Hand-over after the visit to a plastics moulder. They want a small floor-mounted six-axis industrial arm to take parts out of moulding machines and set them on a belt. An operator does this by hand today, and cycle times drift. With their machine dealer they would take 200 arms a year.

What it has to do:
- Carry 5 kg, gripper included, with the load's centre up to 50 mm from the tool face.
- Reach 940 mm from the swing axis to the wrist centre, and swing at least 150° to either side.
- Turn at 200°/s or more on the first two axes, 300°/s on the middle two and 500°/s on the last two.
- Return to a taught point within 0.1 mm.
- Run two shifts, about 4,000 hours a year, for five years.

What it has to fit:
- Their plinths have a top 340 mm square with four M12 threads on a 268 mm square. The foot must stand wholly on the top; the rear may overhang.
- Grippers follow ISO 9409-1-31.5-4-M5. They need 24 V and four signals from a socket on the arm.
- The drives and controller are in the customer's cabinet: 220 V AC, 2.8 kVA. Its cables plug in at the back of the arm. Between there and the gripper socket no cable may hang outside, because it would catch on the mould.
- The plinth's lifting sheet allows 53 kg for the arm.

The shop is dry and dusty; they ask for IP40. If power fails, the arm must stay where it is. The three big axes need mechanical stops that hold a runaway at full speed with full load; spoilt stop parts may be replaced afterwards. A broken cable must be replaceable with the arm on its plinth.

We should aim for a works cost of 7,000 euros without the cabinet. Processes and suppliers are open.

The designer's answer:

**What 5 kg at 940 mm asks of each joint**

I start from the reach. With the shoulder axis 65 mm ahead of the swing axis, an upper arm of 420 mm, and a wrist centre 438 mm along and 125 mm above the elbow, full stretch is 65 + 420 + √(438² + 125²) = 940 mm. The tool face lies 116 mm beyond the wrist centre.

At the shoulder (J2) the payload alone makes 5 × 9.81 × 0.991 = 49 N m when it sits on the flange. With the arm's own weight I estimate 160 N m, and about 162 with the load's centre 50 mm further out. The size 32 strain wave unit that suits the swing axis is rated at 118 N m, so J2 gets a cycloidal reducer of 167 N m. At the elbow (J3) I estimate 58 N m against the 63 of a size 25 strain wave unit. At J5 the load makes 5 × 9.81 × 0.166 = 8.1 N m, and the wrist's own weight about 1 more. The 100 W motor gives 0.32 × 50 × 0.7 = 11 N m there.

J1's drive lifts no weight and has only inertia to move. I estimate 15 kg m², so its peak of 304 N m brings it to 237°/s in about 0.2 s. I want no planetary gearhead here: 3 arcminutes of backlash would be 0.8 mm at full reach, with no gravity to take it up.

The motors are 750 W on J1 and J2, 400 W on J3, 200 W on J4 and 100 W on J5 and J6, each with a spring-applied brake and an absolute encoder. Speed is tightest in the wrist: J5 at 600°/s through 50:1 needs 5,000 rpm, the motor's top speed.

**A way through for twelve leads**

No cable may hang outside, and this settles the layout more than strength does. The simplest J1 has its motor in line under the reducer, but then the middle is blocked. I stand the motor beside the axis, drive a hollow reducer by a toothed belt, and lead the harness up a tube of 28 mm bore.

At the shoulder I compare an arm hung on one side with a fork. The cycloidal reducer has its input gear in the middle, so a one-sided arm leaves no way for the leads. In a fork, the near cheek takes the reducers and the far cheek turns on hollow steel sleeves, through which the harness passes. The cheeks stand 139 mm apart round the turret's shoulder, which is 132 mm wide. The far bearing also shares the load of a crash.

The J3 motor could sit on its own axis. It is 119 mm long and would start at the reducer's back, 114 mm from the arm's middle, so it would end at 233 mm, where the cover ends at 151. I put it in the arm's web instead, with a 1:1 belt.

J1 twists 700 mm of harness by 170°, which is 243° a metre. J4 twists 610 mm by 180°, or 295° a metre. I buy cable made for 360°.

**Keeping the motors out of the wrist**

A J6 motor ahead of the wrist barrel would save a belt and a pair of gears. But barrel radius, motor, reducer and flange add up to 43 + 100 + 38.5 + 13.5 = 195 mm. The load then makes 5 × 9.81 × 0.245 = 12.0 N m on J5, more than its 11. So both wrist motors lie across the forearm, with one belt under each cover, and J6 is driven on through mitre gears. The price is that J6 turns a little when J5 moves; the controller has to correct it. J5 and J6 share motor, reducer and pulleys, which helps the cost.

**Stopping a runaway**

I estimate 128 J in J1 at full speed. A rigid stop that gave 1 mm would see 128 kN. I let a 16 mm pin of S355, in a polyurethane sleeve, bend against a steel block instead. Pushed 22 mm below its root, it starts to fold at 16³/6 × 355/22 = 11 kN, while the drive's full 304 N m puts only 1.8 kN on it at 170 mm radius. The front lug, with its pin, is changed afterwards.

J2 and J3 land on bought elastomer buffers 1° past their ranges. For the J2 blow, an estimated 175 J, I reckon up to 150 MPa in the turret and upper arm, against a yield of 165. That is close, and needs a crash test.

**Two hundred sets of castings a year**

Milling the upper arm from solid would start with a block of 161 × 571 × 192 mm, or 48 kg of aluminium. A die costing, say, 40,000 euros would add 200 euros to each arm in the first year, for one piece out of eleven. Sand casting in A356-T6 needs only patterns, and cores give closed, stiff sections. It asks for 1.1° of draft, 2.5 mm of stock on machined faces and walls of 5 mm, or 4 in the forearm and elbow motor housing; the covers make do with 2 mm of stock and walls of about 3.5. One cover casting serves both cheeks of the upper arm, which saves a pattern. Heavy places such as the stops' seats need risers or chills, and I want the first castings X-rayed.

Round parts are turned: aluminium for adapters and caps, C45 for the pivot sleeves, wrist shafts and tool flange. Flat plates are laser cut, so the slots that tension the belts cost almost nothing. Motors, reducers, bearings, belts, seals and connectors are bought. The power and signal connectors differ in size and cannot be swapped.

**Building it and getting back in**

The J1 reducer goes on its deck and the deck on the base. The turret is then screwed on from below through holes in the deck, which are plugged. The upper arm slides over the turret, the J2 reducer goes in from the near side, and the motor and sleeve from the far side. Elbow, forearm and wrist follow, each with its motors and belts, then the harness, and last the covers.

For a cable change, the base's clip is reached through the window behind the connector plate and the turret's through an 86 × 50 mm hatch. The wrist's leads part at two couplers in the elbow. The J1 motor and belt go in from below, so changing them means lifting the arm off its plinth. I accept that.

**Check against the hand-over note**

The loss of 8 kg called for below is not in the model that follows yet, and holds up its release.

- Payload: to be tested. By my estimate it holds at 50 mm from the flange, but J2 has only about 3% in hand on its continuous rating, and J3 less than a tenth. Acceleration draws on the peak rating.
- Reach: met, 940 mm. Swing: met, ±170°.
- Speeds: met by gearing, at 237, 267, 370, 337, 600 and 588°/s.
- Repeatability of 0.1 mm: to be tested.
- Life of 20,000 hours: to be tested. The outer bearing of the J5 shaft works out at 44,000 hours at 2,000 rpm; the reducers and cables need a running test.
- Plinth: met; the foot is 304 mm square with its holes on 268. Tool face: met, with the four M5 threads, the 20 mm recess, the dowel hole and a 40 mm step. A plain flange of 57 mm would leave grippers only the recess to centre in. The step is 6 mm long, so a gripper's bore may be up to 6 mm deep. The heads of the flange's own screws, on a 38 mm circle, notch the step's edge in eight places of 21.3° each; 360 − 8 × 21.3 = 190° is left to centre on, evenly spread. Gripper socket: met, on the back of the elbow, with 24 V, its return and four signals on six of 12 poles. No cable hangs outside before it.
- Supply: the cabinet's cables plug into two sockets on the base's rear plate; 220 V motors, 2,300 W in all; the draw against 2.8 kVA is to be tested.
- Mass: missed. The links with their drives add up to 18.3 + 13.6 + 14.7 + 6.5 + 5.5 + 2.3 = 61 kg against 53. The arm must lose 8 kg, and the castings alone can't give it: the turret and upper arm have little strength to spare, and the others already have the thinnest walls I allow. Lighter motors and reducers of the same torque have to be looked for too; where the 8 kg can come off has to be worked out. Until then the arm is lifted only by itself, never on the plinth, with gear for 61 kg, and I ask the buyer whether the sheet can be revised.
- IP40: a 1 mm wire must not go in, and a gap of 2 mm under the turret's rim, with only a labyrinth behind it, would let it. So the wall below the rim stands 1.2 mm higher, which leaves 2 − 1.2 = 0.8 mm; whether the turret rubs on it when a crash tilts it is to be tested. Foam gaskets seal the elbow and forearm covers; the rest is to be tested.
- Holding without power: brakes on all six axes; to be tested.
- Stops: open where the wrist can reach the base, as told below; otherwise J1, J2 and J3 are sized for the blow and to be tested. Downward, the forearm's covers reach the upper arm at about 89°, and as early as 81 to 84° with J4 rolled. A buffer met at 81° would let them strike before it had used its stroke. So its seat stands far enough out from the elbow for the buffer to be met at 70°: its stroke takes 9.5°, and 70 + 9.5 = 79.5° stays 1.5° clear of the covers. This costs J3 11° of downward travel. With so little to spare on an estimated blow, it has to be tried with J4 rolled, and the covers must be checked after such a blow.
- Cable change on the plinth: the clips can be reached with the covers off; threading new leads is to be tested.
- Cost: not costed, so 7,000 euros isn't shown; castings, machining, bought parts and assembly have to be priced at 200 a year before release. Sand castings, the shared arm cover and the twin wrist drives serve it.

Other weak spots are mine too. J4, J5 and J6 have no hard stops. After a crash the struck axis must be checked and zeroed again, because the blow exceeds the crossed rollers' running ratings. With J2 and J3 both past 60° forward and down, the wrist can reach the base, and only the controller keeps it away. A runaway there could strike before J2's or J3's stop is met, so this stays open: narrower ranges with their stops moved, or a further stop, have to be worked out before release.

design.py (build123d, millimetres) builds the pieces and their assembly, and ends with product, the parts list, where each made piece names the folder of its shop programs. Its other words: bodies: what moves as one, the first standing still; joins: how the copies of a body hold; joints: a tree, each at 0 in the pose drawn; couples: gears, screws, belts and cables; cables: drawn only; order: each copy with the way it comes from, and how far; show: about six seconds of the product at work; stands: false if it is held, hung or bolted down; mounted: what a wall, door or bench holds; carries: the load of its use; yearly: how many are made in a year; spec: the ratings, loads, sizes and flows of such a product; drives: what moves each axis; tools: tool points with their payload. Part 1 of 5:

FILE: design.py
"""Six-axis industrial arm, 5 kg at 940 mm. It faces -x; its near side is -y, its far side +y."""

import math
from dataclasses import dataclass, field
from functools import cache

from build123d import *


# ---------------------------------------------------------------- axes
J2_AHEAD, J2_HEIGHT = 65, 528
ARM_LENGTH = 420  # J2 to J3
ELBOW_OFFSET = 125  # J3 to the J4 line
FOREARM_LENGTH = 438  # J3 to the wrist centre, along the J4 line
FLANGE_REACH = 116  # wrist centre to the tool face
J2_POSE, J3_POSE, J5_POSE = 30, -30, -45
RANGES = {"J1": (-170, 170), "J2": (-98, 80), "J3": (-69, 95), "J4": (-180, 180), "J5": (-120, 120), "J6": (-360, 360)}  # from the upright pose

WORLD = Location()
ARM = Pos(-J2_AHEAD, 0, J2_HEIGHT) * Rot(0, J2_POSE, 0)  # origin on J2, z along the arm
ELBOW = ARM * Pos(0, 0, ARM_LENGTH) * Rot(0, J3_POSE, 0)  # origin on J3
FOREARM = ELBOW * Pos(-FOREARM_LENGTH, 0, ELBOW_OFFSET)  # origin at the wrist centre
WRIST = FOREARM * Rot(0, J5_POSE, 0)  # J6 points along -x

# ---------------------------------------------------------------- shop sizes
STOCK = 2.5  # on cast faces that are machined
DRAFT = 1.1
SLOPE = math.tan(math.radians(DRAFT))
WALL, THIN_WALL = 5, 4  # the second in the motor housing and the forearm
LEAD = 0.5  # lead-in of pilots and seats
PILOT_PLAY, WIDE_PILOT_PLAY = 0.03, 0.1  # comes off the spigot; the second in bores over 100 and on the far pivots
DOWEL, DOWEL_LENGTH, DOWEL_PROUD = 5, 14, 6  # one each clocks the band, the turret, the J2 adapter and the forearm
BEARING_GRIP, BEARING_PLAY, BEARING_FLOAT = 0.03, 0.02, 0.5  # a floating bearing has one ring tight; the other slides on assembly paste, short of its shoulder
GASKET, GASKET_FREE, LIMITER_D = 1, 1.5, 8  # foam, squeezed by a third; a steel washer in each eye takes the screw's force
PITCH = {3: 0.5, 4: 0.7, 5: 0.8, 6: 1, 8: 1.25}
TAP_DRILL = {3: 2.5, 4: 3.3, 5: 4.2, 6: 5, 8: 6.8}
CLEAR = {3: 3.4, 4: 4.5, 5: 5.5, 6: 6.6, 8: 9}
COUNTERBORE = {3: 6, 4: 8, 5: 10, 6: 11, 8: 14}
CAP_HEAD = {3: 5.5, 4: 7, 5: 8.5, 6: 10, 8: 13}  # ISO 4762; as high as the thread is thick
HEX_KEY = {3: 2.5, 4: 3, 5: 4, 6: 5, 8: 6}
UP = (Align.CENTER, Align.CENTER, Align.MIN)


# ---------------------------------------------------------------- patterns and places
def polar(r, degrees):
    return r * math.cos(math.radians(degrees)), r * math.sin(math.radians(degrees))


def bolt_circle(d, count, start=0, centre=(0, 0)):
    return [(centre[0] + a, centre[1] + b) for a, b in (polar(d / 2, start + 360 * k / count) for k in range(count))]


def grid(firsts, seconds):
    return [(a, b) for a in firsts for b in seconds]


def point(axis, level, spot):
    """A spot names the two other coordinates, in the order x, y, z."""
    return Vector(*spot[: "XYZ".index(axis)], level, *spot["XYZ".index(axis) :])


def facing(way, level, spot=(0, 0)):
    """The place whose z looks along a way such as "-Y"."""
    normal = point(way[1], 1 if way[0] == "+" else -1, (0, 0))
    return Location(Plane(point(way[1], level, spot), x_dir=(0, 1, 0) if way[1] == "X" else (1, 0, 0), z_dir=normal))


def places(frame, way, level, spots):
    return [frame * facing(way, level, spot) for spot in spots]


def side(y):
    """The sketch plane (x, z) at y; it extrudes toward the near side."""
    return Plane.XZ.offset(-y)


def up(z):
    return Pos(0, 0, z)


def spin(degrees):
    return Rot(0, 0, degrees)


def turned_solid(section):
    """A solid of revolution about z from its (radius, z) outline."""
    return Solid.revolve(Face(Wire.make_polygon([(r, 0, z) for r, z in section])), 360, Axis.Z)


def rod(d, axis, start, end, spot=(0, 0), taper=0):
    """A round bar from start to end along an axis, narrowing by taper degrees."""
    length = abs(end - start)
    tip = d / 2 - length * math.tan(math.radians(taper))
    return facing(("+" if end > start else "-") + axis, start, spot) * turned_solid([(0, 0), (d / 2, 0), (tip, length), (0, length)])


def block(xs, ys, zs):
    return Solid.make_box(*(abs(b - a) for a, b in (xs, ys, zs)), Plane((min(xs), min(ys), min(zs))))


# ---------------------------------------------------------------- machined features
@dataclass(frozen=True)
class Feature:
    """A cut along an axis, from its mouth at start to its floor at end, at each of the spots."""

    name: str
    axis: str
    start: float
    end: float
    spots: list
    d: float = 0
    jig: bool = field(default=False, kw_only=True)  # out of the mill's reach
    frame: Location = field(default_factory=Location, kw_only=True)  # of a jig's hole that stands at a slant

    @property
    def way(self):
        return ("+" if self.start > self.end else "-") + self.axis

    @property
    def depth(self):
        return abs(self.start - self.end)

    def section(self):
        return [(0, 0), (self.d / 2, 0), (self.d / 2, -self.depth), (0, -self.depth)]

    def cutters(self):
        cutter = turned_solid(self.section())
        return [at * cutter for at in places(self.frame, self.way, self.start, self.spots)]


class Drilled(Feature):
    """A through hole."""


@dataclass(frozen=True)
class Reamed(Feature):
    """H7; a blind one ends in the hole that is drilled first."""

    blind: bool = False

    @property
    def drilled(self):
        return self.depth + (0.5 if self.jig else 2)

    @property
    def drill(self):
        return round(self.d - 0.2, 1)

    def section(self):
        core, drilled = self.drill / 2, self.drilled
        end = [(core, -self.depth), (core, -drilled), (0, -drilled - core * math.tan(math.radians(20)))]
        return super().section()[:3] + end if self.blind else super().section()


class SpotFaced(Feature):
    """A flat seat or counterbore."""


class Countersunk(Feature):
    """90 degrees; d is the diameter at the mouth."""

    def section(self):
        return [(0, 0), (self.d / 2, 0), (0, -self.d / 2)]


@dataclass(frozen=True)
class Tapped(Feature):
    through: bool = False

    @property
    def drilled(self):
        return self.depth + 3 * PITCH[self.d]

    def section(self):
        if self.through:
            return super().section()
        core = TAP_DRILL[self.d] / 2
        return [*super().section()[:3], (core, -self.depth), (core, -self.drilled), (0, -self.drilled - core * math.tan(math.radians(20)))]


@dataclass(frozen=True)
class Bored(Feature):
    cored: float = 0  # the hole that is there before
    fit: bool = False  # H7, with a lead-in
    in_line: bool = False  # finished from behind, together with the seat opposite

    def section(self):
        mouth = [(self.d / 2 + LEAD, 0), (self.d / 2, -LEAD)] if self.fit else [(self.d / 2, 0)]
        return [(0, 0), *mouth, *super().section()[2:]]


@dataclass(frozen=True)
class Spigot(Feature):
    outer: float = 0  # cleared out to this diameter

    def section(self):
        return [(self.d / 2 - LEAD, 0), (self.outer / 2, 0), (self.outer / 2, -self.depth), (self.d / 2, -self.depth), (self.d / 2, -LEAD)]


class Faced(Feature):
    """A flat; the two spots are opposite corners."""

    def cutters(self):
        return [block(*zip(point(self.axis, self.start, self.spots[0]), point(self.axis, self.end, self.spots[1])))]


class BackFaced(Feature):
    """A seat behind a wall, cut through the wall's bore with a disc cutter."""


class Slotted(Feature):
    """A round-ended slot between two spots."""

    def cutters(self):
        (a, b), middle = self.spots, [(p + q) / 2 for p, q in zip(*self.spots)]
        with BuildPart() as cutter:
            with BuildSketch(Plane(facing(self.way, self.start, middle))):
                SlotCenterToCenter(math.dist(a, b), self.d, rotation=90 * (a[0] == b[0]))
            extrude(amount=-self.depth)
        return cutter.part.solids()


def faced(name, axis, level, outward, firsts, seconds):
    return Faced(name, axis, level + outward * (STOCK + 0.5), level, list(zip(firsts, seconds)))


def zero_hole(axis, level, spot):
    """Two of them, one on each link, take the two pins of a gauge only when their axis stands at zero"""
    return Reamed("zero hole", axis, level, level - math.copysign(5, level), [spot], 4, blind=True, jig=True)


def machine(features):
    """Cuts the features into the part that is being built."""
    for feature in features:
        add(feature.cutters(), mode=Mode.SUBTRACT)


@dataclass(frozen=True)
class Turned:
    """Steps (diameter, up to z) of a round piece from z = 0, its grooves (diameter, from z, width),
    and the ramps that ease a seal's lip over an edge (z of the edge, diameter there, length along z)."""

    outside: list
    inside: list = ()
    grooves: list = ()
    lead: float = LEAD
    ramps: list = ()

    @property
    def length(self):
        return self.outside[-1][1]

    def contour(self, inner):
        """(radius, z) along the outside or the bore, with a chamfer on each edge that stands out."""
        steps, sign = (self.inside, -1) if inner else (self.outside, 1)
        line, z0 = [], 0
        for k, (d, z1) in enumerate(steps):
            r, ends = d / 2, []
            for z, inward, i in ((z0, 1, k - 1), (z1, -1, k + 1)):
                stands_out = d > 0 and (i in (-1, len(steps)) or sign * (d - steps[i][0]) > 2.5 * self.lead)
                ramp = [[(least / 2, z), (r, z + run)] for at, least, run in self.ramps if not inner and at == z and run * inward > 0]
                ends.append(ramp[0] if ramp else [(r - sign * self.lead, z), (r, z + inward * self.lead)] if stands_out else [(r, z)])
            line += ends[0] + ends[1][::-1]
            z0 = z1
        return line


def turn(shape):
    """Revolves a turned shape into the part that is being built."""
    bore = shape.contour(True) if shape.inside else [(0, 0), (0, shape.length)]
    with BuildSketch(Plane.XZ) as section:
        Polygon(*bore[:1], *shape.contour(False), *bore[:0:-1], align=None)
        for d, z, width in shape.grooves:
            with Locations((d / 2, z)):
                Rectangle(10, width, align=(Align.MIN, Align.MIN), mode=Mode.SUBTRACT)
    revolve(section.sketch, Axis.Z)


def turned_piece(shape, features=()):
    with BuildPart() as piece:
        turn(shape)
        machine(features)
    return piece.part


@dataclass(frozen=True)
class Motor:
    """AC servo with brake and encoder. The flange face is z = 0 and the shaft points up; the plugs look along +x."""

    watts: int
    torque: float
    grams: int
    frame: float
    corners: float
    flange: float
    pilot: float
    circle: float
    screw: int
    shaft: float
    shaft_length: float
    key: float
    stator_end: float
    brake_d: float
    brake_end: float
    encoder_d: float
    length: float

    @property
    def holes(self):
        return bolt_circle(self.circle, 4, 45)

    @property
    def end_thread(self):
        return Tapped("shaft end", "Z", self.shaft_length, self.shaft_length - 12, [(0, 0)], min(self.key, 5))

    def plug(self, k):
        """Where the lead leaves the power plug (k = 0) and the encoder plug (k = 1)."""
        return self.brake_d / 2 + PLUG_HEIGHT, (k - 0.5) * (PLUG_WIDTH + 2), -(self.stator_end + self.brake_end) / 2


PLUG_HEIGHT, PLUG_WIDTH = 10, 11
MOTOR_PILOT_HEIGHT = 2.5
MOTOR_750 = Motor(750, 2.39, 2900, 80, 104, 8, 70, 90, 6, 19, 35, 6, 64, 60, 90, 52, 129)
MOTOR_400 = Motor(400, 1.27, 1500, 60, 80, 7, 50, 70, 5, 14, 30, 5, 66, 54, 92, 48, 119)
MOTOR_200 = Motor(200, 0.64, 1100, 60, 80, 7, 50, 70, 5, 14, 30, 5, 47, 54, 73, 48, 100)
MOTOR_100 = Motor(100, 0.32, 640, 40, 54, 5, 30, 46, 4, 8, 25, 3, 52, 38, 76, 36, 100)


def over_shaft(shaft, key):
    """From the axis to the top of the key."""
    return shaft / 2 + 0.4 * key


@cache
def make_motor_stator(m):
    with BuildPart() as stator:
        with BuildSketch():
            Rectangle(m.frame, m.frame)
            Circle(m.corners / 2, mode=Mode.INTERSECT)
        extrude(amount=-m.stator_end)
        with BuildSketch(Plane.XY.offset(-m.flange)):  # room for the screws' heads
            with PolarLocations(m.circle / 2 + 5, 4, 45):
                SlotCenterToCenter(10, CAP_HEAD[m.screw] + 1.5)
        extrude(amount=-m.stator_end, mode=Mode.SUBTRACT)
        turn(Turned([(m.pilot, MOTOR_PILOT_HEIGHT)], lead=0.3))
        add(rod(m.pilot, "Z", 0, 1))
        machine([Drilled("flange holes", "Z", 0, -m.flange, m.holes, CLEAR[m.screw])])
        add(rod(m.shaft + 0.2, "Z", 5, -m.stator_end), mode=Mode.SUBTRACT)
        add(rod(m.frame / 2 + 1, "Z", -m.flange - 4, 6 - m.stator_end), mode=Mode.SUBTRACT)  # bore of the windings
    return stator.part


@cache
def make_motor_brake(m):
    with BuildPart() as brake:
        add(rod(m.brake_d, "Z", -m.stator_end, -m.brake_end))
        for x, y, z in (m.plug(0), m.plug(1)):  # keyed plugs in their sockets
            add(block((m.brake_d / 4, x - 4), (y - PLUG_WIDTH / 2, y + PLUG_WIDTH / 2), (z - 9, z + 9)))
            add(block((x - 4, x), (y - PLUG_WIDTH / 2 + 1, y + PLUG_WIDTH / 2 - 1), (z - 7, z + 7)))
        add(rod(m.shaft + 0.2, "Z", -m.stator_end, -m.brake_end), mode=Mode.SUBTRACT)
    return brake.part


@cache
def make_motor_encoder(m):
    with BuildPart() as encoder:
        add(rod(m.encoder_d, "Z", -m.brake_end, -m.length))
        fillet(encoder.edges().sort_by(Axis.Z)[0], 3)
        add(rod(m.shaft + 0.2, "Z", -m.brake_end, -m.brake_end - 11), mode=Mode.SUBTRACT)
    return encoder.part


@cache
def make_motor_rotor(m):
    with BuildPart() as rotor:
        add(rod(m.shaft, "Z", -m.brake_end - 10, m.shaft_length))
        chamfer(rotor.edges().sort_by(Axis.Z)[-1], LEAD)
        add(rod(m.frame / 2, "Z", -m.flange - 5, 7 - m.stator_end))  # magnets
        add(block((0, over_shaft(m.shaft, m.key)), (-m.key / 2, m.key / 2), (4.5, m.shaft_length - 2)))
        machine([m.end_thread])
    return rotor.part


@dataclass(frozen=True)
class WaveUnit:
    """Strain wave reducer on crossed rollers, with a hollow input or a keyed input shaft. The flange's back is z = 0, the output looks up."""

    size: int
    ratio: int
    rated: int
    peak: int
    grams: tuple
    flange_d: float
    flange: float
    circle: float
    screw: int
    body: float
    depth: float
    face: float
    length: float
    bore: float
    shaft: float
    output_d: float
    output_circle: float
    output_count: int
    output_screw: int
    input_d: float
    input_circle: float = 0
    input_screw: int = 0
    key: float = 0
    tapped_flange: bool = False

    @property
    def input_end(self):
        return self.face + 1 - self.length

    def flange_spots(self, centre=(0, 0)):
        return bolt_circle(self.circle, 12, centre=centre)

    @property
    def flange_threads(self):
        return Tapped("flange", "Z", 0, self.flange, self.flange_spots(), self.screw, through=True)

    @property
    def output_threads(self):
        return Tapped("output", "Z", self.face, self.face - 1.5 * self.output_screw, bolt_circle(self.output_circle, self.output_count), self.output_screw, through=True)

    @property
    def input_threads(self):
        return Tapped("input", "Z", self.input_end, self.input_end + 7, bolt_circle(self.input_circle, 6), self.input_screw, through=True)


OUTPUT_PROUD = 3  # the output stands out of the body, as a pilot
J1_UNIT = WaveUnit(32, 80, 118, 304, (3060, 900, 400), 147, 11, 132, 5, 115, 32.5, 25, 65.5, 36, 44, 97, 72, 12, 5, 54, 45, 4)
J3_UNIT = WaveUnit(25, 80, 63, 137, (1520, 420, 92), 115, 9, 102, 4, 90, 27.5, 21, 75, 0, 14, 76, 57, 12, 4, 14, key=5)
J4_UNIT = WaveUnit(20, 80, 34, 74, (938, 276, 120), 95, 8, 84, 3, 74, 25.5, 19, 51.5, 21, 26, 62, 46, 12, 4, 34, 27.5, 3, tapped_flange=True)


def make_unit_housing(u):
    with BuildPart() as housing:
        add(rod(u.body, "Z", -u.depth, u.face - OUTPUT_PROUD))
        chamfer(housing.edges().filter_by(GeomType.CIRCLE), 0.8)
        Cylinder(u.flange_d / 2, u.flange, align=UP)
        machine([u.flange_threads if u.tapped_flange else Drilled("flange holes", "Z", u.flange, 0, u.flange_spots(), CLEAR[u.screw])])
        add(rod(u.output_d + 0.9, "Z", 2, u.face), mode=Mode.SUBTRACT)  # the output turns in here, on its rollers
        add(rod(u.shaft + 0.9, "Z", -u.depth, 2), mode=Mode.SUBTRACT)
        add(rod(u.input_d + 0.9, "Z", -u.depth, 3 - u.depth), mode=Mode.SUBTRACT)
    return housing.part


def make_unit_output(u):
    with BuildPart() as output:
        add(rod(u.output_d, "Z", 2.3, u.face))
        chamfer(output.edges().filter_by(GeomType.CIRCLE), LEAD)
        Hole(u.shaft / 2 + 0.45)
        machine([u.output_threads])
    return output.part


def make_unit_input(u):
    with BuildPart() as shaft:
        add(rod(u.shaft, "Z", u.input_end, u.face + 1))
        if u.key:
            chamfer(shaft.edges().sort_by(Axis.Z)[0], LEAD)
            add(block((0, over_shaft(u.shaft, u.key)), (-u.key / 2, u.key / 2), (u.input_end + 2, -u.depth - 2)))
        else:
            add(rod(u.input_d, "Z", u.input_end, 2.6 - u.depth))
            Hole(u.bore / 2)
            machine([u.input_threads])
    return shaft.part


# J2: cycloidal reducer 20E. The carrier's face is z = 0 and is bolted to the turret; the case turns with the arm.
CYCLO_RATIO, CYCLO_RATED, CYCLO_PEAK = 104, 167, 412  # the 105 to 1 unit, with its case as the output
CYCLO_CARRIER, CYCLO_PILOT, CYCLO_FLANGE_D = 104, 124, 145
CYCLO_SEAT, CYCLO_FLANGE, CYCLO_LENGTH = 24.5, 20, 65
CYCLO_NOSE, CYCLO_NOSE_END = 123, 54
CYCLO_CASE_HOLES, CYCLO_CARRIER_HOLES = bolt_circle(135, 16), bolt_circle(86, 6, 30)
CYCLO_THREADS = Tapped("carrier", "Z", 0, 15, CYCLO_CARRIER_HOLES, 8)  # blind, so that no grease reaches the bolts
CYCLO_SLEEVE, CYCLO_PINION = 30, 18
CYCLO_BOLT_SEAT = 59  # of the bolt that draws the keyed input gear onto the motor's shaft
CYCLO_O_RING, LID_O_RING, LID_O_RING_AT = (56, 2), (119, 2), 50


def make_cycloidal_case():
    outside = [(CYCLO_PILOT, CYCLO_SEAT), (CYCLO_FLANGE_D, CYCLO_SEAT + CYCLO_FLANGE), (CYCLO_NOSE - WIDE_PILOT_PLAY, CYCLO_NOSE_END), (CYCLO_CARRIER, CYCLO_LENGTH)]
    groove = (CYCLO_NOSE - 1.6 * LID_O_RING[1], LID_O_RING_AT - 0.7 * LID_O_RING[1], 1.4 * LID_O_RING[1])
    with BuildPart() as case:
        turn(Turned(outside, [(CYCLO_CARRIER + 0.2, CYCLO_SEAT + 2), (CYCLO_PINION + 1, CYCLO_LENGTH)], [groove]))
        add(rod(CYCLO_FLANGE_D, "Z", 0, 5), mode=Mode.SUBTRACT)
        machine([Drilled("case holes", "Z", CYCLO_SEAT + CYCLO_FLANGE, CYCLO_SEAT, CYCLO_CASE_HOLES, CLEAR[6])])
    return case.part


def make_cycloidal_carrier():
    bore, cord = CYCLO_O_RING
    with BuildPart() as carrier:
        turn(Turned([(CYCLO_CARRIER, CYCLO_SEAT + 1)], [(CYCLO_SLEEVE + 1, CYCLO_SEAT + 1)]))
        add(turned_solid([(bore / 2, 0), (bore / 2 + 1.4 * cord, 0), (bore / 2 + 1.4 * cord, 0.8 * cord), (bore / 2, 0.8 * cord)]), mode=Mode.SUBTRACT)
        machine([CYCLO_THREADS])
    return carrier.part


def keyed_bore(shaft, key, start, end):
    keyway = [block((0, over_shaft(shaft, key) + 0.2), (-key / 2, key / 2), (start, end))] if key else []
    return [rod(shaft, "Z", start, end), *keyway]


def make_cycloidal_input_gear():
    with BuildPart() as gear:
        add([rod(CYCLO_SLEEVE, "Z", -13, 20), rod(CYCLO_SLEEVE, "Z", 20, 24, taper=22), rod(CYCLO_PINION, "Z", 24, CYCLO_LENGTH)])  # the cone opens the seal's lip
        chamfer(gear.edges().sort_by(Axis.Z)[0], 1)
        add(keyed_bore(MOTOR_750.shaft, MOTOR_750.key, -13, 18), mode=Mode.SUBTRACT)
        machine([Drilled("bolt hole", "Z", CYCLO_LENGTH, 18, [(0, 0)], CLEAR[5]), SpotFaced("head", "Z", CYCLO_LENGTH, CYCLO_BOLT_SEAT, [(0, 0)], COUNTERBORE[5])])
    return gear.part


# J5 and J6: strain wave unit 17 with a cup and crossed rollers. The flange's back is z = 0, the output looks up.
CUP_RATIO, CUP_RATED = 50, 16
CUP_FLANGE_D, CUP_FLANGE, CUP_BODY, CUP_BODY_END = 79, 8, 63, 36.5
CUP_OUTPUT_D, CUP_FACE, CUP_RECESS, CUP_RECESS_DEPTH = 50, 38.5, 48, 5.5
CUP_FLANGE_HOLES, CUP_OUTPUT_HOLES = bolt_circle(71, 8, 22.5), bolt_circle(38, 8, 22.5)
CUP_HEAD_SEAT, FLEXSPLINE = 4.8, 44.2
CUP_OIL_HOLE = spin(-100) * facing("+X", CUP_BODY / 2, (0, 11))  # of the crossed rollers, plugged
CUP_THREADS = Tapped("output", "Z", CUP_FACE, CUP_FACE - 7, CUP_OUTPUT_HOLES, 4, through=True)
WAVE_HUB, WAVE_CAM, WAVE_END = 6.5, 12, 20
WRIST_SHAFT, SMALL_HUB, CROSS_PIN = 8, 16, 2.5  # a pin shears at 17.5 N m; the motor gives 0.96


@cache
def make_cup_housing():
    with BuildPart() as housing:
        turn(Turned([(CUP_FLANGE_D, CUP_FLANGE), (CUP_BODY, CUP_BODY_END)], [(CUP_RECESS, CUP_RECESS_DEPTH), (FLEXSPLINE + 0.9, 26), (CUP_OUTPUT_D + 0.9, CUP_BODY_END)]))
        machine([Drilled("flange holes", "Z", CUP_FLANGE, 0, CUP_FLANGE_HOLES, CLEAR[3]), SpotFaced("heads", "Z", CUP_FLANGE, CUP_HEAD_SEAT, CUP_FLANGE_HOLES, COUNTERBORE[3])])
        add(CUP_OIL_HOLE * rod(3, "Z", 0, -2), mode=Mode.SUBTRACT)
    return housing.part


@cache
def make_cup_output():
    with BuildPart() as output:
        add(rod(CUP_OUTPUT_D, "Z", 26.2, CUP_FACE))
        chamfer(output.edges().sort_by(Axis.Z)[-1], 0.3)
        add(rod(FLEXSPLINE, "Z", WAVE_CAM - 1, 26.2))
        add(rod(42.6, "Z", WAVE_CAM - 1, 26.2), mode=Mode.SUBTRACT)
        machine([CUP_THREADS])
    return output.part


def pin_hole(hub, z):
    return Drilled("cross pin", "X", hub / 2, -hub / 2, [(0, z)], CROSS_PIN)


WAVE_PIN = (WAVE_HUB + WAVE_CAM) / 2


@cache
def make_wave_generator():
    with BuildPart() as cam:
        add([rod(SMALL_HUB, "Z", WAVE_HUB, WAVE_CAM), rod(42.4, "Z", WAVE_CAM, WAVE_END)])
        Hole(WRIST_SHAFT / 2)
        machine([pin_hole(SMALL_HUB, WAVE_PIN)])
    return cam.part


MITRE_TEETH, MITRE_MOUNTING, MITRE_FACE = 20, 20, 0.3  # module 1; the face is that share of the cone
MITRE_TOOTH = [(-1.6, 0.9), (-0.6, 0.86), (0, 0.71), (0.5, 0.54), (1, 0.3)]  # height over the pitch cone, half thickness
MITRE_PIN, MITRE_TOE = 16, 8.6


@cache
def make_mitre_gear():
    """The cone's apex is the origin; a tooth lies over the cross pin."""
    r = MITRE_TEETH / 2
    flank = [Vector(r + h / math.sqrt(2), t, r - h / math.sqrt(2)) for h, t in MITRE_TOOTH]
    heel = flank + [Vector(p.X, -p.Y, p.Z) for p in flank[::-1]]
    tooth = Solid.make_loft([Wire.make_polygon([p * f for p in heel]) for f in (1.01 - MITRE_FACE, 0.99)], ruled=True)
    with BuildPart() as gear:
        add(turned_solid([(4, MITRE_TOE), (5.4, MITRE_TOE), (6.37, 7.63), (9.1, 10.9), (SMALL_HUB / 2, 12), (SMALL_HUB / 2, MITRE_MOUNTING), (4, MITRE_MOUNTING)]))
        with PolarLocations(0, MITRE_TEETH):
            add(tooth)
        machine([pin_hole(SMALL_HUB, MITRE_PIN)])
    return gear.part


@dataclass(frozen=True)
class ToothForm:
    name: str
    pitch: float
    width: float  # of the belt
    face: float  # of the pulley
    rim: float  # thickness of its flanges
    land: float  # inside the pitch line
    back: float
    groove: float
    groove_depth: float
    tip: float  # radius of the edges between the grooves

    def radius(self, teeth):
        return teeth * self.pitch / (2 * math.pi)

    def outside(self, teeth):
        return round(2 * (self.radius(teeth) - self.land), 1)

    def flank(self, teeth):
        """Half a groove that lies on +x: its round floor, a flared flank and the tip's radius, as lines and three-point arcs."""
        r, floor = self.outside(teeth) / 2, self.groove / 2
        centre, along, across = Vector(r - self.groove_depth + floor, 0), Vector(polar(1, GROOVE_FLARE)), Vector(polar(1, GROOVE_FLARE + 90))
        behind = centre + across * (floor + self.tip)
        run = math.sqrt(behind.dot(along) ** 2 + (r - self.tip) ** 2 - behind.length**2) - behind.dot(along)
        tip = behind + along * run
        root, foot, knee, crest = centre - Vector(floor, 0), centre + across * floor, tip - across * self.tip, tip.normalized() * r
        on_arc = lambda about, a, b: about + (a + b - about * 2).normalized() * (a - about).length
        return [(root, on_arc(centre, root, foot), foot), (foot, knee), (knee, on_arc(tip, knee, crest), crest)]


GROOVE_FLARE = 6
HTD5 = ToothForm("HTD 5M", 5, 12, 14, 1.5, 0.57, 1.17, 3.2, 2.16, 0.48)
HTD3 = ToothForm("HTD 3M", 3, 9, 10.3, 1.2, 0.38, 0.8, 1.9, 1.28, 0.28)


def cut_grooves(form, teeth, start, end):
    """The belt's grooves in the part that is being built; one lies on +x."""
    floor, flank, tip = form.flank(teeth)
    crest, outer = tip[-1], form.outside(teeth) / 2 + 1
    with BuildSketch(mode=Mode.PRIVATE) as groove:
        with BuildLine():
            ThreePointArc(*floor)
            Line(*flank)
            ThreePointArc(*tip)
            Polyline(crest, (outer, crest.Y), (outer, 0))
            mirror(about=Plane.XZ)
        make_face()
    with BuildSketch(Plane.XY.offset(start)) as grooves:
        with PolarLocations(0, teeth):
            add(groove.sketch)
    extrude(grooves.sketch, amount=end - start, dir=(0, 0, 1), mode=Mode.SUBTRACT)


@dataclass(frozen=True)
class Pulley:
    """A stock flanged pulley, with a keyway and a set screw over it, or else cross-drilled; the hub's end is z = 0."""

    form: ToothForm
    teeth: int
    bore: float
    key: float
    hub: float
    hub_length: float
    set_screw: int
    grams: int

    @property
    def middle(self):
        return self.hub_length + self.form.rim + self.form.face / 2

    @property
    def length(self):
        return self.middle + self.form.face / 2 + self.form.rim

    @property
    def thread(self):
        return Tapped("set screw", "X", self.hub / 2, over_shaft(self.bore, self.key), [(0, self.hub_length / 2)], self.set_screw, through=True)


PULLEY_32 = Pulley(HTD5, 32, 19, 6, 38, 8, 4, 90)
PULLEY_30 = Pulley(HTD5, 30, 14, 5, 33, 7, 4, 80)
PULLEY_24 = Pulley(HTD5, 24, 14, 5, 28, 7, 4, 50)
KEYED_PULLEY, PINNED_PULLEY = Pulley(HTD3, 24, WRIST_SHAFT, 3, 18, 6, 3, 14), Pulley(HTD3, 24, WRIST_SHAFT, 0, SMALL_HUB, 6, 0, 14)


@cache
def make_stock_pulley(p):
    low, high, outside = p.middle - p.form.face / 2, p.middle + p.form.face / 2, p.form.outside(p.teeth)
    with BuildPart() as pulley:
        add(rod(outside, "Z", low, high))
        cut_grooves(p.form, p.teeth, low, high)
        add([rod(round(outside + 4), "Z", z, z + p.form.rim) for z in (p.hub_length, high)])
        Cylinder(p.hub / 2, p.hub_length, align=UP)
        add(keyed_bore(p.bore, p.key, 0, p.length), mode=Mode.SUBTRACT)
        machine([p.thread if p.key else pin_hole(p.hub, p.hub_length / 2)])
    return pulley.part


@dataclass(frozen=True)
class BeltDrive:
    """The driven pulley turns about z at the origin, the motor's at x = centres; the belt is centred on z = 0."""

    motor: Motor
    pulley: Pulley
    driven_teeth: int
    belt_teeth: int
    hub_gap: float  # motor's flange to its pulley

    @property
    def radii(self):
        return self.pulley.form.radius(self.driven_teeth), self.pulley.form.radius(self.pulley.teeth)

    @property
    def centres(self):
        (r1, r2), length = self.radii, self.belt_teeth * self.pulley.form.pitch
        span = length - math.pi * (r1 + r2)
        return (span + math.sqrt(span**2 - 8 * (r1 - r2) ** 2)) / 4

    @property
    def slant(self):
        return math.asin((self.radii[0] - self.radii[1]) / self.centres)

    @property
    def motor_face(self):
        return Pos(self.centres, 0, -self.pulley.middle - self.hub_gap)

    @property
    def phases(self):
        """The turns that bring a groove of the driven pulley, and of the motor's, onto a tooth of the belt."""
        (r1, r2), pitch, top = self.radii, self.pulley.form.pitch, math.pi / 2 - self.slant
        return math.degrees(top + pitch / 2 / r1), math.degrees(top - (pitch / 2 - self.centres * math.cos(self.slant)) % pitch / r2)

    def along(self, s, h):
        """The point s along the loop, clockwise from the top of the driven pulley, and h outside the pitch line."""
        (r1, r2), a, c = self.radii, self.slant, self.centres
        run, wrap = c * math.cos(a), r2 * (math.pi - 2 * a)
        if s < run:
            return (r1 + h) * math.sin(a) + s * math.cos(a), (r1 + h) * math.cos(a) - s * math.sin(a)
        if s < run + wrap:
            x, y = polar(r2 + h, math.degrees(math.pi / 2 - a - (s - run) / r2))
            return c + x, y
        s -= run + wrap
        if s < run:
            return c + (r2 + h) * math.sin(a) - s * math.cos(a), -(r2 + h) * math.cos(a) - s * math.sin(a)
        return polar(r1 + h, math.degrees(a - math.pi / 2 - (s - run) / r1))


J1_BELT = BeltDrive(MOTOR_750, PULLEY_32, 40, 70, 8)
J3_BELT = BeltDrive(MOTOR_400, PULLEY_24, 24, 104, 7)  # its runs pass 6 inside the cover's posts
J4_BELT = BeltDrive(MOTOR_200, PULLEY_30, 30, 55, 4)
J5_BELT = BeltDrive(MOTOR_100, KEYED_PULLEY, 24, 100, 3)
J6_BELT = BeltDrive(MOTOR_100, KEYED_PULLEY, 24, 150, 3)


def make_belt(drive):
    form, a, c = drive.pulley.form, drive.slant, drive.centres
    tooth = [(-0.47, 0), (-0.25, 0.85), (0.25, 0.85), (0.47, 0)]
    inside = [drive.along((k + 0.5) * form.pitch + u * form.groove, -form.land + 0.05 - v * form.groove_depth) for k in range(drive.belt_teeth) for u, v in tooth]
    r1, r2 = [r + form.back for r in drive.radii]
    (x1, y1), (x2, y2) = (r1 * math.sin(a), r1 * math.cos(a)), (c + r2 * math.sin(a), r2 * math.cos(a))
    with BuildPart() as belt:
        with BuildLine(Plane.XY.offset(-form.width / 2)) as back:
            Line((x1, y1), (x2, y2))
            ThreePointArc((x2, y2), (c + r2, 0), (x2, -y2))
            Line((x2, -y2), (x1, -y1))
            ThreePointArc((x1, -y1), (-r1, 0), (x1, y1))
        extrude(Face(back.wire(), [Wire.make_polygon([(x, y, -form.width / 2) for x, y in inside])]), amount=form.width, dir=(0, 0, 1))
    return belt.part


BEARING_J2, BEARING_J3, BEARING_J5 = (105, 130, 13), (80, 100, 10), (60, 78, 10)  # bore, outside, width
PULLEY_BEARING, SHAFT_BEARING = (40, 52, 7), (10, 22, 6)


@cache
def make_bearing_ring(size, outer):
    """A sealed deep groove ball bearing on z = 0."""
    bore, outside, width = size
    land, ball = bore + 0.325 * (outside - bore), 0.28 * (outside - bore)
    with BuildPart() as ring:
        turn(Turned([(outside if outer else land, width)], [(land + 0.2 if outer else bore, width)], lead=0.2))
        with Locations((0, 0, width / 2)):
            Torus((bore + outside) / 4, ball / 2 + 0.1 * (not outer), mode=Mode.ADD if outer else Mode.SUBTRACT)
        if outer:  # the seals lie a little below the rings' sides
            add([rod(outside - 0.3 * (outside - bore), "Z", z, z + 0.3) for z in (0, width - 0.3)], mode=Mode.SUBTRACT)
    return ring.part


SEAL_J2, SEAL_J4, WRIST_SEAL = (CYCLO_SLEEVE, 47, 7), (100, 115, 7), (14, 20, 3)  # shaft, housing, width


@cache
def make_shaft_seal(size):
    """The air side lies on z = 0; the rubber case is 0.2 over its bore."""
    r, room, w = size[0] / 2, (size[1] + 0.2 - size[0]) / 2, size[2]
    case = [(0.93, 0), (1, 0.1), (1, 0.9), (0.93, 1), (0.76, 1), (0.72, 0.95), (0.72, 0.28)]
    lip = [(0.3, 0.28), (0.25, 0.42), (0.3, 0.56), (0.3, 0.76), (0.36, 0.8), (0.36, 0.88), (0.3, 0.95), (0.23, 0.95), (0, 0.72), (0.205, 0.28), (0.22, 0)]
    with BuildPart() as seal:
        add(turned_solid([(r + a * room, b * w) for a, b in case] + [(r + a * w, b * w) for a, b in lip]))
    return seal.part


def make_o_ring(bore, cord):
    with BuildPart() as ring:
        Torus((bore + cord) / 2, cord / 2)
    return ring.part


@cache
def make_spring_pin():  # ISO 8752
    with BuildPart() as pin:
        turn(Turned([(CROSS_PIN, SMALL_HUB)], [(CROSS_PIN - 1, SMALL_HUB)], lead=0.2))
        add(block((0, CROSS_PIN), (-0.1, 0.1), (0, SMALL_HUB)), mode=Mode.SUBTRACT)
    return pin.part


NIPPLE_STUD, SEAL_WASHER = 5.5, 1


def make_grease_nipple():  # DIN 71412 A, M6
    with BuildPart() as nipple:
        with BuildSketch():
            RegularPolygon(3.5, 6, major_radius=False)
        extrude(amount=3)
        add(turned_solid([(0, -NIPPLE_STUD), (3, -NIPPLE_STUD), (3, 3), (2.3, 4), (2.3, 5.5), (3.25, 7), (2.2, 10), (0, 10)]))
    return nipple.part


def make_seal_washer():  # DIN 7603 A
    return turned_piece(Turned([(10, SEAL_WASHER)], [(6.2, SEAL_WASHER)], lead=0.05))


@cache
def make_screw(standard, d, length):
    """The head bears on z = 0 and the shank points down; a countersunk head and a set screw end at z = 0."""
    tip = [(d / 2, 0.12 * d - length), (0.38 * d, -length), (0, -length)]
    head = {
        "ISO4762": [(0, d), (0.45 * CAP_HEAD[d], d), (CAP_HEAD[d] / 2, 0.9 * d), (CAP_HEAD[d] / 2, 0), (d / 2, 0)],
        "ISO7380": [(0, 0.55 * d), (0.45 * d, 0.55 * d), (0.75 * d, 0.36 * d), (0.95 * d, 0.08 * d), (0.95 * d, 0), (d / 2, 0)],
        "ISO10642": [(0, 0), (1.12 * d, 0), (d / 2, -0.62 * d)],
        "ISO4026": [(0, 0), (d / 2, 0)],
    }[standard]
    key = {"ISO4762": HEX_KEY[d], "ISO4026": d / 2}.get(standard, 0.62 * d)
    with BuildPart() as screw:
        add(turned_solid(head + tip))
        with BuildSketch(Plane.XY.offset(head[0][1])):
            RegularPolygon(key / 2, 6, major_radius=False)
        extrude(amount=-0.4 * d, mode=Mode.SUBTRACT)
    return screw.part


@cache
def make_clip_nut():  # ISO 4032
    d, flats, height = 5, 8, 4.7
    with BuildPart() as nut:
        with BuildSketch():
            RegularPolygon(flats / 2, 6, major_radius=False)
            Circle(d / 2, mode=Mode.SUBTRACT)
        extrude(amount=height)
    return nut.part


@cache
def make_gasket_limiter():  # DIN 988
    return turned_piece(Turned([(LIMITER_D, GASKET)], [(4.1, GASKET)], lead=0.05))


def make_dowel_pin(d=DOWEL, length=DOWEL_LENGTH):
    return turned_piece(Turned([(d, length)]))


KEY_HOLE = 13  # lets a key through the deck


def make_blanking_plug():
    return turned_piece(Turned([(KEY_HOLE + 4, 1.5), (KEY_HOLE + 0.4, 10)], [(0, 1.5), (KEY_HOLE - 3, 10)], lead=0.3, ramps=[(10, KEY_HOLE - 1, -2)]))


# At full speed with 5 kg, and with what the arm's weight adds on the way, J2 brings 175 J and J3 75 to 85 J:
#   J2 back     11.5 degrees   9 kN   1200 N m
#   J2 forward  15 degrees    26 kN   1700 N m   13 kN on the 6821, whose static rating is 20; the bar, of 23 MPa, is squeezed by 28% on average
#   J3 down     9.5 degrees  7.5 kN    740 N m   460 N m of tilt on J4
#   J3 up       6.5 degrees  9.5 kN    940 N m   580 N m of tilt on J4
# The deck then bears 80 MPa and the turret and the arm up to 150, of A356-T6's 165.
# Such a blow counts against the static ratings of the crossed rollers: 3600 N m at J1, 770 at J4. The axis is mastered again after it.
# J3's lower damper has used its stroke at 79.5 degrees. The forearm's covers reach the upper arm from 81 on, the sooner the further J4 is rolled; they are checked after a blow.
OVERRUN = 1
BUFFER_STUD, BUFFER_OFFSET = 12, 18  # the second from the casting's parting
BAR_SIZE, BAR_STRIP, BAR_HOLES = (38, 110, 48), 3, grid((0,), (-36, 36))


@dataclass(frozen=True)
class Damper:
    """A hollow profile damper of co-polyester. Its wall buckles outward, so that its mean force is 70% of its highest."""

    d: float
    height: float
    stroke: float
    joules: int
    grams: int

    @property
    def foot(self):
        return round(0.6 * self.d)


J2_DAMPER, J3_DOWN_DAMPER, J3_UP_DAMPER = Damper(57, 56, 27, 175, 95), Damper(37, 32, 16, 85, 32), Damper(34, 25, 11, 75, 28)


def make_round_buffer(b):
    """Its screw is captive in its floor, and is turned through its open end."""
    foot, wall = b.foot / 2, b.d / 7
    with BuildPart() as buffer:
        with BuildSketch(Plane.XZ):
            with BuildLine():
                Polyline((foot, 0), (0, 0), (0, wall), (foot - wall / 2, wall))
                ThreePointArc((foot - wall / 2, wall), (b.d / 2 - wall, b.height / 2), (foot - wall, b.height))
                Line((foot - wall, b.height), (foot, b.height))
                ThreePointArc((foot, b.height), (b.d / 2, b.height / 2), (foot, 0))
            make_face()
        revolve(axis=Axis.Z)
        add(up(wall) * make_screw("ISO7380", 8, BUFFER_STUD + wall))
    return buffer.part


def make_bar_buffer():
    with BuildPart() as buffer:
        Box(*BAR_SIZE, align=UP)
        fillet(buffer.edges().filter_by(Axis.Z), 3)
        machine([SpotFaced("heads", "Z", BAR_SIZE[2], BAR_STRIP, BAR_HOLES, COUNTERBORE[6]), Drilled("screw holes", "Z", BAR_STRIP, 0, BAR_HOLES, CLEAR[6])])
    return buffer.part


def buffer_thread(seat):
    return Tapped("buffer", "Z", 0, -BUFFER_STUD - 2, [(0, 0)], 8, jig=True, frame=seat)


def on_edge(a, b, share):
    """The place on an outline (x, z), that share of the way from a to b, whose z looks to the left."""
    return Pos(a[0] + share * (b[0] - a[0]), 0, a[1] + share * (b[1] - a[1])) * Rot(0, -math.degrees(math.atan2(b[1] - a[1], b[0] - a[0])), 0)


def beside_parting(seat):
    """On the far half of a face that is drafted from y = 0."""
    return seat * Rot(-DRAFT, 0, 0) * Pos(0, BUFFER_OFFSET, 0)


def across(seat, *spans):
    """Points (x, z) on a seat's plane."""
    return [(p.X, p.Z) for p in ((seat * Pos(span, 0, 0)).position for span in spans)]


MOTOR_STANDOFF, BOARD_STANDOFF = (6, 45, 10, 10), (3, 8, 6, 5.5)  # thread, height, stud, across flats


@cache
def make_standoff(size):
    thread, height, stud, flats = size
    with BuildPart() as standoff:
        with BuildSketch():
            RegularPolygon(flats / 2, 6, major_radius=False)
        extrude(amount=height)
        add(rod(thread, "Z", 0, -stud))
        add(rod(thread, "Z", height, height - stud), mode=Mode.SUBTRACT)
    return standoff.part


CLIP_BAND, CLIP_LINER, CLIP_WIDTH = 0.8, 1.5, 12
CLIP_LEGS = 2 * CLIP_BAND + 0.2
# P-clips, each about 1 under its bundle: 12 leads pack to 17.3, 10 to 15.8, 8 to 13.7 and 5 to 10.3; a cell is 14.5
TRUNK_CLIP, ARM_CLIP, ELBOW_CLIP, WRIST_CLIP, CELL_CLIP = CLIPS = 16, 15, 13, 9, 14
CLIP_SCREW = {d: d / 2 + 7 for d in CLIPS}  # from the bundle's axis


def clip_height(d):
    return d / 2 + CLIP_LINER + CLIP_BAND


@cache
def make_clip_band(d):
    """The lower leg lies on z = 0, the bundle runs along y above the origin, the screw is at +x."""
    r, bend, end = clip_height(d) - CLIP_BAND / 2, 1.5 + CLIP_BAND / 2, CLIP_SCREW[d] + 6
    upper = CLIP_LEGS - CLIP_BAND / 2
    fall = math.degrees(math.asin((clip_height(d) - upper - bend) / (r + bend)))
    knee = polar(r + bend, fall)[0]
    with BuildPart() as band:
        with BuildLine(Plane.XZ) as path:
            Line((end, CLIP_BAND / 2), (0, CLIP_BAND / 2))
            CenterArc((0, clip_height(d)), r, -90, -270 - fall)
            CenterArc((knee, upper + bend), bend, 180 - fall, 90 + fall)
            Line((knee, upper), (end, upper))
        with BuildSketch(Plane(origin=(end, 0, CLIP_BAND / 2), x_dir=(0, 1, 0), z_dir=(-1, 0, 0))):
            Rectangle(CLIP_WIDTH, CLIP_BAND)
        sweep(path=path.line)
        add(rod(5.3, "Z", 0, CLIP_LEGS + 0.5, (CLIP_SCREW[d], 0)), mode=Mode.SUBTRACT)
    return band.part


@cache
def make_clip_liner(d):
    with BuildPart() as liner:
        with BuildSketch(side(CLIP_WIDTH / 2 + 1.2)):
            with Locations((0, clip_height(d))):
                Circle(d / 2 + CLIP_LINER - 0.02)
                Circle(d / 2, mode=Mode.SUBTRACT)
        extrude(amount=CLIP_WIDTH + 2.4)
    return liner.part


@dataclass(frozen=True, eq=False)
class Coupler:
    """In-line plug and socket of the wrist's leads. It lies on z = 0, and the leads come in at y = 0."""

    width: float
    height: float
    socket: float
    length: float
    holes: list
    lay: dict  # where each lead goes in (x, z)


COUPLER_EAR = 3
# Five rows of three poles at 4.14: J5's phases, J6's phases, the three earths, and beyond these the two brakes
POWER_COUPLER = Coupler(18, 26, 34, 42, grid((-14.5,), (24, 30.5)), {"P5": (-3, 17), "P6": (3, 17), "earth": (0, 11)})
# Twelve poles in a metal shell, which carries the two screens across
ENCODER_COUPLER = Coupler(12, 18, 20, 34, grid((11.5,), (4, 10.5)), {"E5": (0, 6.5), "E6": (0, 11.5)})


def make_coupler_socket(c):
    half, (x, low), (_, high) = c.width / 2, *c.holes
    with BuildPart() as socket:
        add(block((-half, half), (0, c.socket), (0, c.height)))
        add(block((0, x + math.copysign(4, x)), (low - 3.5, high + 3.5), (0, COUPLER_EAR)))
        add(block((2 - half, half - 2), (c.socket - 8, c.socket), (2, c.height - 2)), mode=Mode.SUBTRACT)
        machine([Drilled("screw holes", "Z", COUPLER_EAR, 0, c.holes, CLEAR[3])])
    return socket.part


def make_coupler_plug(c):
    half = c.width / 2
    with BuildPart() as plug:
        add(block((1 - half, half - 1), (c.socket, c.length), (1, c.height - 1)))
        chamfer(plug.faces().sort_by(Axis.Y)[-1].edges(), 1)
        add(block((2.1 - half, half - 2.1), (c.socket - 7.5, c.socket), (2.1, c.height - 2.1)))
    return plug.part


TERMINAL_T, TERMINAL_END, TERMINAL_BARREL, TOOTHED_T = 1, 14, 5.6, 0.5

@cache
def make_ring_terminal():
    with BuildPart() as terminal:
        with BuildSketch():
            Circle(4.25)
            Rectangle(TERMINAL_END - 2, 4, align=(Align.MIN, Align.CENTER))
            Circle(2.15, mode=Mode.SUBTRACT)
        extrude(amount=TERMINAL_T)
        add(rod(TERMINAL_BARREL, "X", 8, TERMINAL_END, (0, TERMINAL_BARREL / 2 + 0.1)))
    return terminal.part


@cache
def make_toothed_washer():  # DIN 6797 A, pressed flat
    with BuildPart() as washer:
        with BuildSketch():
            Circle(4)
            Circle(2.15, mode=Mode.SUBTRACT)
            with PolarLocations(4, 8):
                Rectangle(2, 1.2, mode=Mode.SUBTRACT)
        extrude(amount=TOOTHED_T)
    return washer.part


CELL_D, CELL_LENGTH = 14.5, 50.5  # ER14505 with leads


def make_cell():
    with BuildPart() as cell:
        Cylinder(CELL_D / 2, CELL_LENGTH)
        fillet(cell.edges().filter_by(GeomType.CIRCLE), 1)
    return cell.part


@dataclass(frozen=True, eq=False)
class Connector:
    """A heavy-duty connector on a panel at z = 0: socket, hood with its gland, and the cable's bend relief."""

    flange: tuple
    holes: list
    screw: int
    insert: tuple
    body: tuple
    hood: tuple
    socket_end: float
    neck: float
    hood_end: float
    gland_end: float
    cable: float
    length: float


SOCKET_FLANGE, SOCKET_INSERT = 4, 12
SIGNAL_CONNECTOR = Connector((43, 80), grid((-16, 16), (-35, 35)), 4, (34, 44), (43, 60), (43, 60), 24, 36, 88, 102, 26, 142)  # size 6B
POWER_CONNECTOR = Connector((43, 93), grid((-16, 16), (-41.5, 41.5)), 4, (34, 57), (43, 73), (43, 73), 24, 36, 88, 102, 26, 142)  # size 10B: the two can't be swapped
TOOL_CONNECTOR = Connector((28, 40), grid((0,), (-15, 15)), 3, (16, 16), (24, 24), (27, 27), 20, 21, 66, 76, 17, 100)  # size 3A


@cache
def make_socket(c):
    with BuildPart() as socket:
        with BuildSketch():
            RectangleRounded(*c.flange, 4)
        extrude(amount=SOCKET_FLANGE)
        with BuildSketch():
            RectangleRounded(*c.body, c.neck / 4)
        extrude(amount=c.socket_end)
        with BuildSketch():
            RectangleRounded(*c.insert, 3)
        extrude(amount=-SOCKET_INSERT)
        machine([Drilled("flange holes", "Z", SOCKET_FLANGE, 0, c.holes, CLEAR[c.screw])])
    return socket.part


@cache
def make_hood(c):
    with BuildPart() as hood:
        with BuildSketch(Plane.XY.offset(c.socket_end)):
            RectangleRounded(*c.hood, c.neck / 4)
        with BuildSketch(Plane.XY.offset(c.hood_end)):
            RectangleRounded(c.neck, c.neck, 0.4 * c.neck)
        loft()
        for s in (-1, 1):  # a rib down each broad side
            with BuildSketch(Plane.XZ) as rib:
                Polygon((0, c.socket_end), (s * (c.hood[0] / 2 + 1.5), c.socket_end), (s * (c.neck / 2 + 1.5), c.hood_end), (0, c.hood_end), align=None)
            extrude(rib.sketch, amount=c.neck / 12, both=True)
        add(rod(c.neck + 5, "Z", c.hood_end - 3, c.hood_end + 1))  # collar
        with BuildSketch(Plane.XY.offset(c.hood_end)):  # gland nut
            RegularPolygon(c.neck / 2 - 1, 6, major_radius=False)
        extrude(amount=0.6 * (c.gland_end - c.hood_end))
        add(rod(c.neck - 3, "Z", c.hood_end, c.gland_end, taper=6))
    return hood.part


@cache
def make_bend_relief(c):
    with BuildPart() as sleeve:
        add(rod(c.cable, "Z", c.gland_end, c.length))
        chamfer(sleeve.edges().sort_by(Axis.Z)[-1], 1)
        add([rod(c.cable / 12, "Z", c.gland_end, c.length, spot) for spot in bolt_circle(1.03 * c.cable, 14)], mode=Mode.SUBTRACT)  # flutes
    return sleeve.part


# ================================================================ base
FOOT, FOOT_HEIGHT, FOOT_CORNER = 304, 18, 20
PAD_TOP, PAD_WIDTH = 21, 34
ANCHOR_AT, DOWEL_AT = 134, 106
ANCHORS = grid((-ANCHOR_AT, ANCHOR_AT), (-ANCHOR_AT, ANCHOR_AT))  # for M12 bolts
BARREL_R, BASE_TOP = 147, 267
BARREL_ROOT_R, BARREL_TOP_R = 149.6, 145  # with draft
BOX_HALF, BOX_TOP, BOX_END = 100, 212, 211
BOX_WINDOW = (-80, 80), (40, 190)
BASE_FLOOR_HOLE, BASE_TOP_HOLE, DECK_SPIGOT = 250, 244, 250
BOTTOM_PLATE_D, BOTTOM_PLATE_T, BOTTOM_RECESS = 270, 2, 5
BOTTOM_SCREWS = bolt_circle(260, 6, 30)
DECK_SCREWS, DECK_DOWEL = bolt_circle(266, 8, 22.5), polar(133, 100)
PANEL_T, PANEL_MIDDLE = 6, 115  # the connector plate lies flush on the box's end
PANEL_SCREWS = grid((-88, 88), (32, PANEL_MIDDLE, 198)) + grid((0,), (32, 198))
BASE_EARTH, BASE_EARTH_FACE = (-62, 48), 186

BASE_FEATURES = [
    faced("foot", "Z", 0, -1, (-154, 154), (-154, 154)),
    Bored("recess for the bottom plate", "Z", 0, BOTTOM_RECESS, [(0, 0)], BOTTOM_PLATE_D + 2, cored=BASE_FLOOR_HOLE),
    Tapped("bottom plate screws", "Z", BOTTOM_RECESS, BOTTOM_RECESS + 8, BOTTOM_SCREWS, 4),
    Drilled("anchor holes", "Z", 0, PAD_TOP, ANCHORS, 14),
    Reamed("dowel holes", "Z", 0, PAD_TOP, [(-DOWEL_AT, ANCHOR_AT), (DOWEL_AT, -ANCHOR_AT)], 10),
    Tapped("jacking threads", "Z", 0, PAD_TOP, [(DOWEL_AT, ANCHOR_AT), (-DOWEL_AT, -ANCHOR_AT)], 8, through=True),
    faced("seat of the band", "Z", BASE_TOP, 1, (-148, 148), (-148, 148)),
    Bored("pilot of the band", "Z", BASE_TOP, BASE_TOP - 6, [(0, 0)], DECK_SPIGOT, cored=BASE_TOP_HOLE, fit=True),
    Tapped("deck screws", "Z", BASE_TOP, BASE_TOP - 15, DECK_SCREWS, 6),
    Reamed("dowel of the band", "Z", BASE_TOP, BASE_TOP - 9, [DECK_DOWEL], DOWEL, blind=True),
    SpotFaced("seats of the anchors", "Z", PAD_TOP, PAD_TOP - 0.5, ANCHORS, 26),
    faced("seat of the connector plate", "X", BOX_END, 1, (-104, 104), (FOOT_HEIGHT - 2, BOX_TOP + 2)),
    Tapped("connector plate screws", "X", BOX_END, BOX_END - 10, PANEL_SCREWS, 4, through=True),
    Tapped("earth", "X", BASE_EARTH_FACE, BASE_EARTH_FACE - 8, [BASE_EARTH], 4, through=True),
]


def box_outline(x, inset=0):
    low, high = BOX_HALF + 1.8 - inset, BOX_HALF - 1.8 - inset
    with BuildSketch(Plane.YZ.offset(x)) as outline:
        Polygon((-low, FOOT_HEIGHT + inset), (low, FOOT_HEIGHT + inset), (high, BOX_TOP - inset), (-high, BOX_TOP - inset), align=None)
        fillet(outline.vertices().group_by(Axis.Y)[-1], 3)
    return outline.sketch


@cache
def base_outside():
    with BuildPart() as skin:
        with BuildSketch(Plane.XY.offset(FOOT_HEIGHT)):
            RectangleRounded(FOOT, FOOT, FOOT_CORNER)
        extrude(amount=-FOOT_HEIGHT - STOCK, taper=DRAFT)
        with BuildSketch(Plane.XY.offset(FOOT_HEIGHT)):
            with GridLocations(ANCHOR_AT + DOWEL_AT, 2 * ANCHOR_AT, 2, 2):
                SlotCenterToCenter(ANCHOR_AT - DOWEL_AT, PAD_WIDTH)
        extrude(amount=PAD_TOP - FOOT_HEIGHT, taper=10)
        with BuildSketch(Plane.XZ) as barrel:
            root = BARREL_ROOT_R
            Polygon((0, 10), (root + 2.2, 10), (root + 2.2, FOOT_HEIGHT), (root, FOOT_HEIGHT), (BARREL_TOP_R, BASE_TOP + STOCK), (0, BASE_TOP + STOCK), align=None)
            fillet(barrel.vertices().sort_by_distance((root, FOOT_HEIGHT, 0))[0], 2)
        revolve(axis=Axis.Z)
        extrude(box_outline(90), amount=BOX_END + STOCK - 90)
    return skin.part


@cache
def base_room():
    low, high = BARREL_ROOT_R - WALL, BARREL_TOP_R - WALL + 0.6
    with BuildPart() as room:
        floor, top = BASE_FLOOR_HOLE / 2, BASE_TOP_HOLE / 2
        add(turned_solid([(0, -STOCK), (floor, -STOCK), (floor, 16), (low, 22), (high, 238), (top, 249), (top, BASE_TOP + STOCK), (0, BASE_TOP + STOCK)]))
        extrude(box_outline(90, WALL), amount=BOX_END - 10 - 90)
        add(block((BOX_END - 11, BOX_END + STOCK), *BOX_WINDOW))
        add(block((BASE_EARTH_FACE - 8, BASE_EARTH_FACE), (BASE_EARTH[0] - 7, BASE_EARTH[0] + 7), (FOOT_HEIGHT, BASE_EARTH[1] + 7)), mode=Mode.SUBTRACT)
    return room.part


def make_base():
    with BuildPart() as base:
        add(base_outside())
        add(base_room(), mode=Mode.SUBTRACT)
        machine(BASE_FEATURES)
    return base.part


# ---------------------------------------------------------------- dark band: the deck that carries J1
DECK_PLAY = 0.25
BAND_TOP, DECK_UNDER, DECK_TOP, J1_SEAT = 325.2, 262, 275, 281  # the deck carries the blow of J2's stops
J1_FACE = J1_SEAT + J1_UNIT.face
TURRET_SCREWS, TURRET_DOWEL = bolt_circle(170, 8, 22.5), (85, 0)
J1_PLATE_SLOTS = grid((-30, 15), (-52, 52))  # from the motor's axis
J1_STANDOFFS = [(J1_BELT.centres + x, y) for x, y in J1_PLATE_SLOTS]
INDEX_SEAT, INDEX_T, INDEX_HALF, INDEX_SPAN = -145, 4, 23, (267, 306)
INDEX_SCREWS = grid((-18, 18), (273, 299))
STOP_SEAT, STOP_FOOT, STOP_END, STOP_WIDTH, STOP_SPAN = 147, 161, 189, 20, (269, 305)
STOP_FOOT_HALF, STOP_FOOT_TOP, STOP_PAD = 38, 295, 22
STOP_SCREWS, STOP_DOWELS = [grid((-y, y), ((STOP_SPAN[0] + STOP_FOOT_TOP) / 2,)) for y in (18, 30)]
STOP_DOWEL, STOP_DOWEL_LENGTH = 8, 28
DOWEL_GRIP = 0.03  # the stop block and the lugs are reamed undersize, and keep their dowels
LUG_EYE, MASTER_PIN = 170, 8  # at J1's zero a pin drops through the rear lug into the stop block

BAND_FEATURES = [
    faced("underside", "Z", DECK_UNDER, -1, (-149, 154), (-149, 149)),
    Spigot("spigot", "Z", DECK_UNDER, BASE_TOP, [(0, 0)], DECK_SPIGOT - DECK_PLAY, outer=312),
    Drilled("deck screws", "Z", BASE_TOP, DECK_TOP, DECK_SCREWS, CLEAR[6]),
    Reamed("dowel hole", "Z", BASE_TOP, DECK_TOP, [DECK_DOWEL], DOWEL),
    Drilled("key holes for the turret screws", "Z", DECK_UNDER, DECK_TOP + 2, TURRET_SCREWS, KEY_HOLE),
    Tapped("motor standoffs", "Z", DECK_UNDER, J1_SEAT - 1, J1_STANDOFFS, 6, through=True),
    Bored("top of the skirt, under the turret's rim", "Z", BAND_TOP + STOCK, BAND_TOP, [(0, 0)], 2 * BARREL_R + 4, cored=2 * BARREL_R - 12),
    Bored("seat of the reducer", "Z", J1_SEAT + STOCK, J1_SEAT, [(0, 0)], 160, cored=J1_UNIT.body - 6),
    Bored("pilot of the reducer", "Z", J1_SEAT, DECK_UNDER, [(0, 0)], J1_UNIT.body, cored=J1_UNIT.body - 6, fit=True),
    Tapped("reducer screws", "Z", J1_SEAT, J1_SEAT - 11, J1_UNIT.flange_spots(), J1_UNIT.screw),
    SpotFaced("heads of the deck screws", "Z", DECK_TOP, DECK_TOP - 1, DECK_SCREWS, COUNTERBORE[6]),
    faced("seat of the index plate", "X", INDEX_SEAT, -1, (-30, 30), (DECK_UNDER, BAND_TOP + 1)),
    Tapped("index plate screws", "X", INDEX_SEAT, INDEX_SEAT + 9, INDEX_SCREWS, 4),
    faced("seat of the stop block", "X", STOP_SEAT, 1, (-STOP_FOOT_HALF - 5, STOP_FOOT_HALF + 5), (DECK_UNDER, STOP_SPAN[1])),
    Reamed("dowels of the stop block", "X", STOP_SEAT, STOP_SEAT - STOP_DOWEL_LENGTH / 2 - 0.5, STOP_DOWELS, STOP_DOWEL, blind=True),
    Tapped("stop block screws", "X", STOP_SEAT, STOP_SEAT - STOP_PAD, STOP_SCREWS, 8, through=True),
]


@cache
def band_casting():
    bore, hub, under, seat = J1_UNIT.body / 2 - 3, J1_UNIT.flange_d / 2, DECK_UNDER - STOCK, J1_SEAT + STOCK
    with BuildPart() as band:
        with BuildSketch(Plane.XZ) as section:
            skirt = [(BARREL_R + 0.6, under), (BARREL_R - 0.6, BAND_TOP + STOCK), (BARREL_R - 4.6, BAND_TOP + STOCK), (BARREL_R - 5.8, DECK_TOP)]
            Polygon((bore, under), *skirt, (hub + 3, DECK_TOP), (hub, seat), (bore + 0.7, seat), align=None)
            for corner, r in ((skirt[-1], 2), ((hub + 3, DECK_TOP), 5)):
                fillet(section.vertices().sort_by_distance((*corner, 0))[0], r)
        revolve(axis=Axis.Z)
        with BuildSketch(Plane.XY.offset(DECK_TOP - 1)):  # pad behind the index plate
            with Locations((INDEX_SEAT + 8.5, 0)):
                Rectangle(15, 2 * INDEX_HALF + 4)
        extrude(amount=INDEX_SPAN[1] + 7 - DECK_TOP, taper=1.5)
        with BuildSketch(Plane.XY.offset(under)):  # pad of the stop block
            with Locations((STOP_SEAT + (STOCK + 0.5 - STOP_PAD) / 2, 0)):
                RectangleRounded(STOP_PAD + STOCK + 0.5, 2 * STOP_FOOT_HALF + 6, 3)
        extrude(amount=STOP_FOOT_TOP - under, taper=DRAFT)
    return band.part


def make_band():
    with BuildPart() as band:
        add(band_casting())
        machine(BAND_FEATURES)
    return band.part
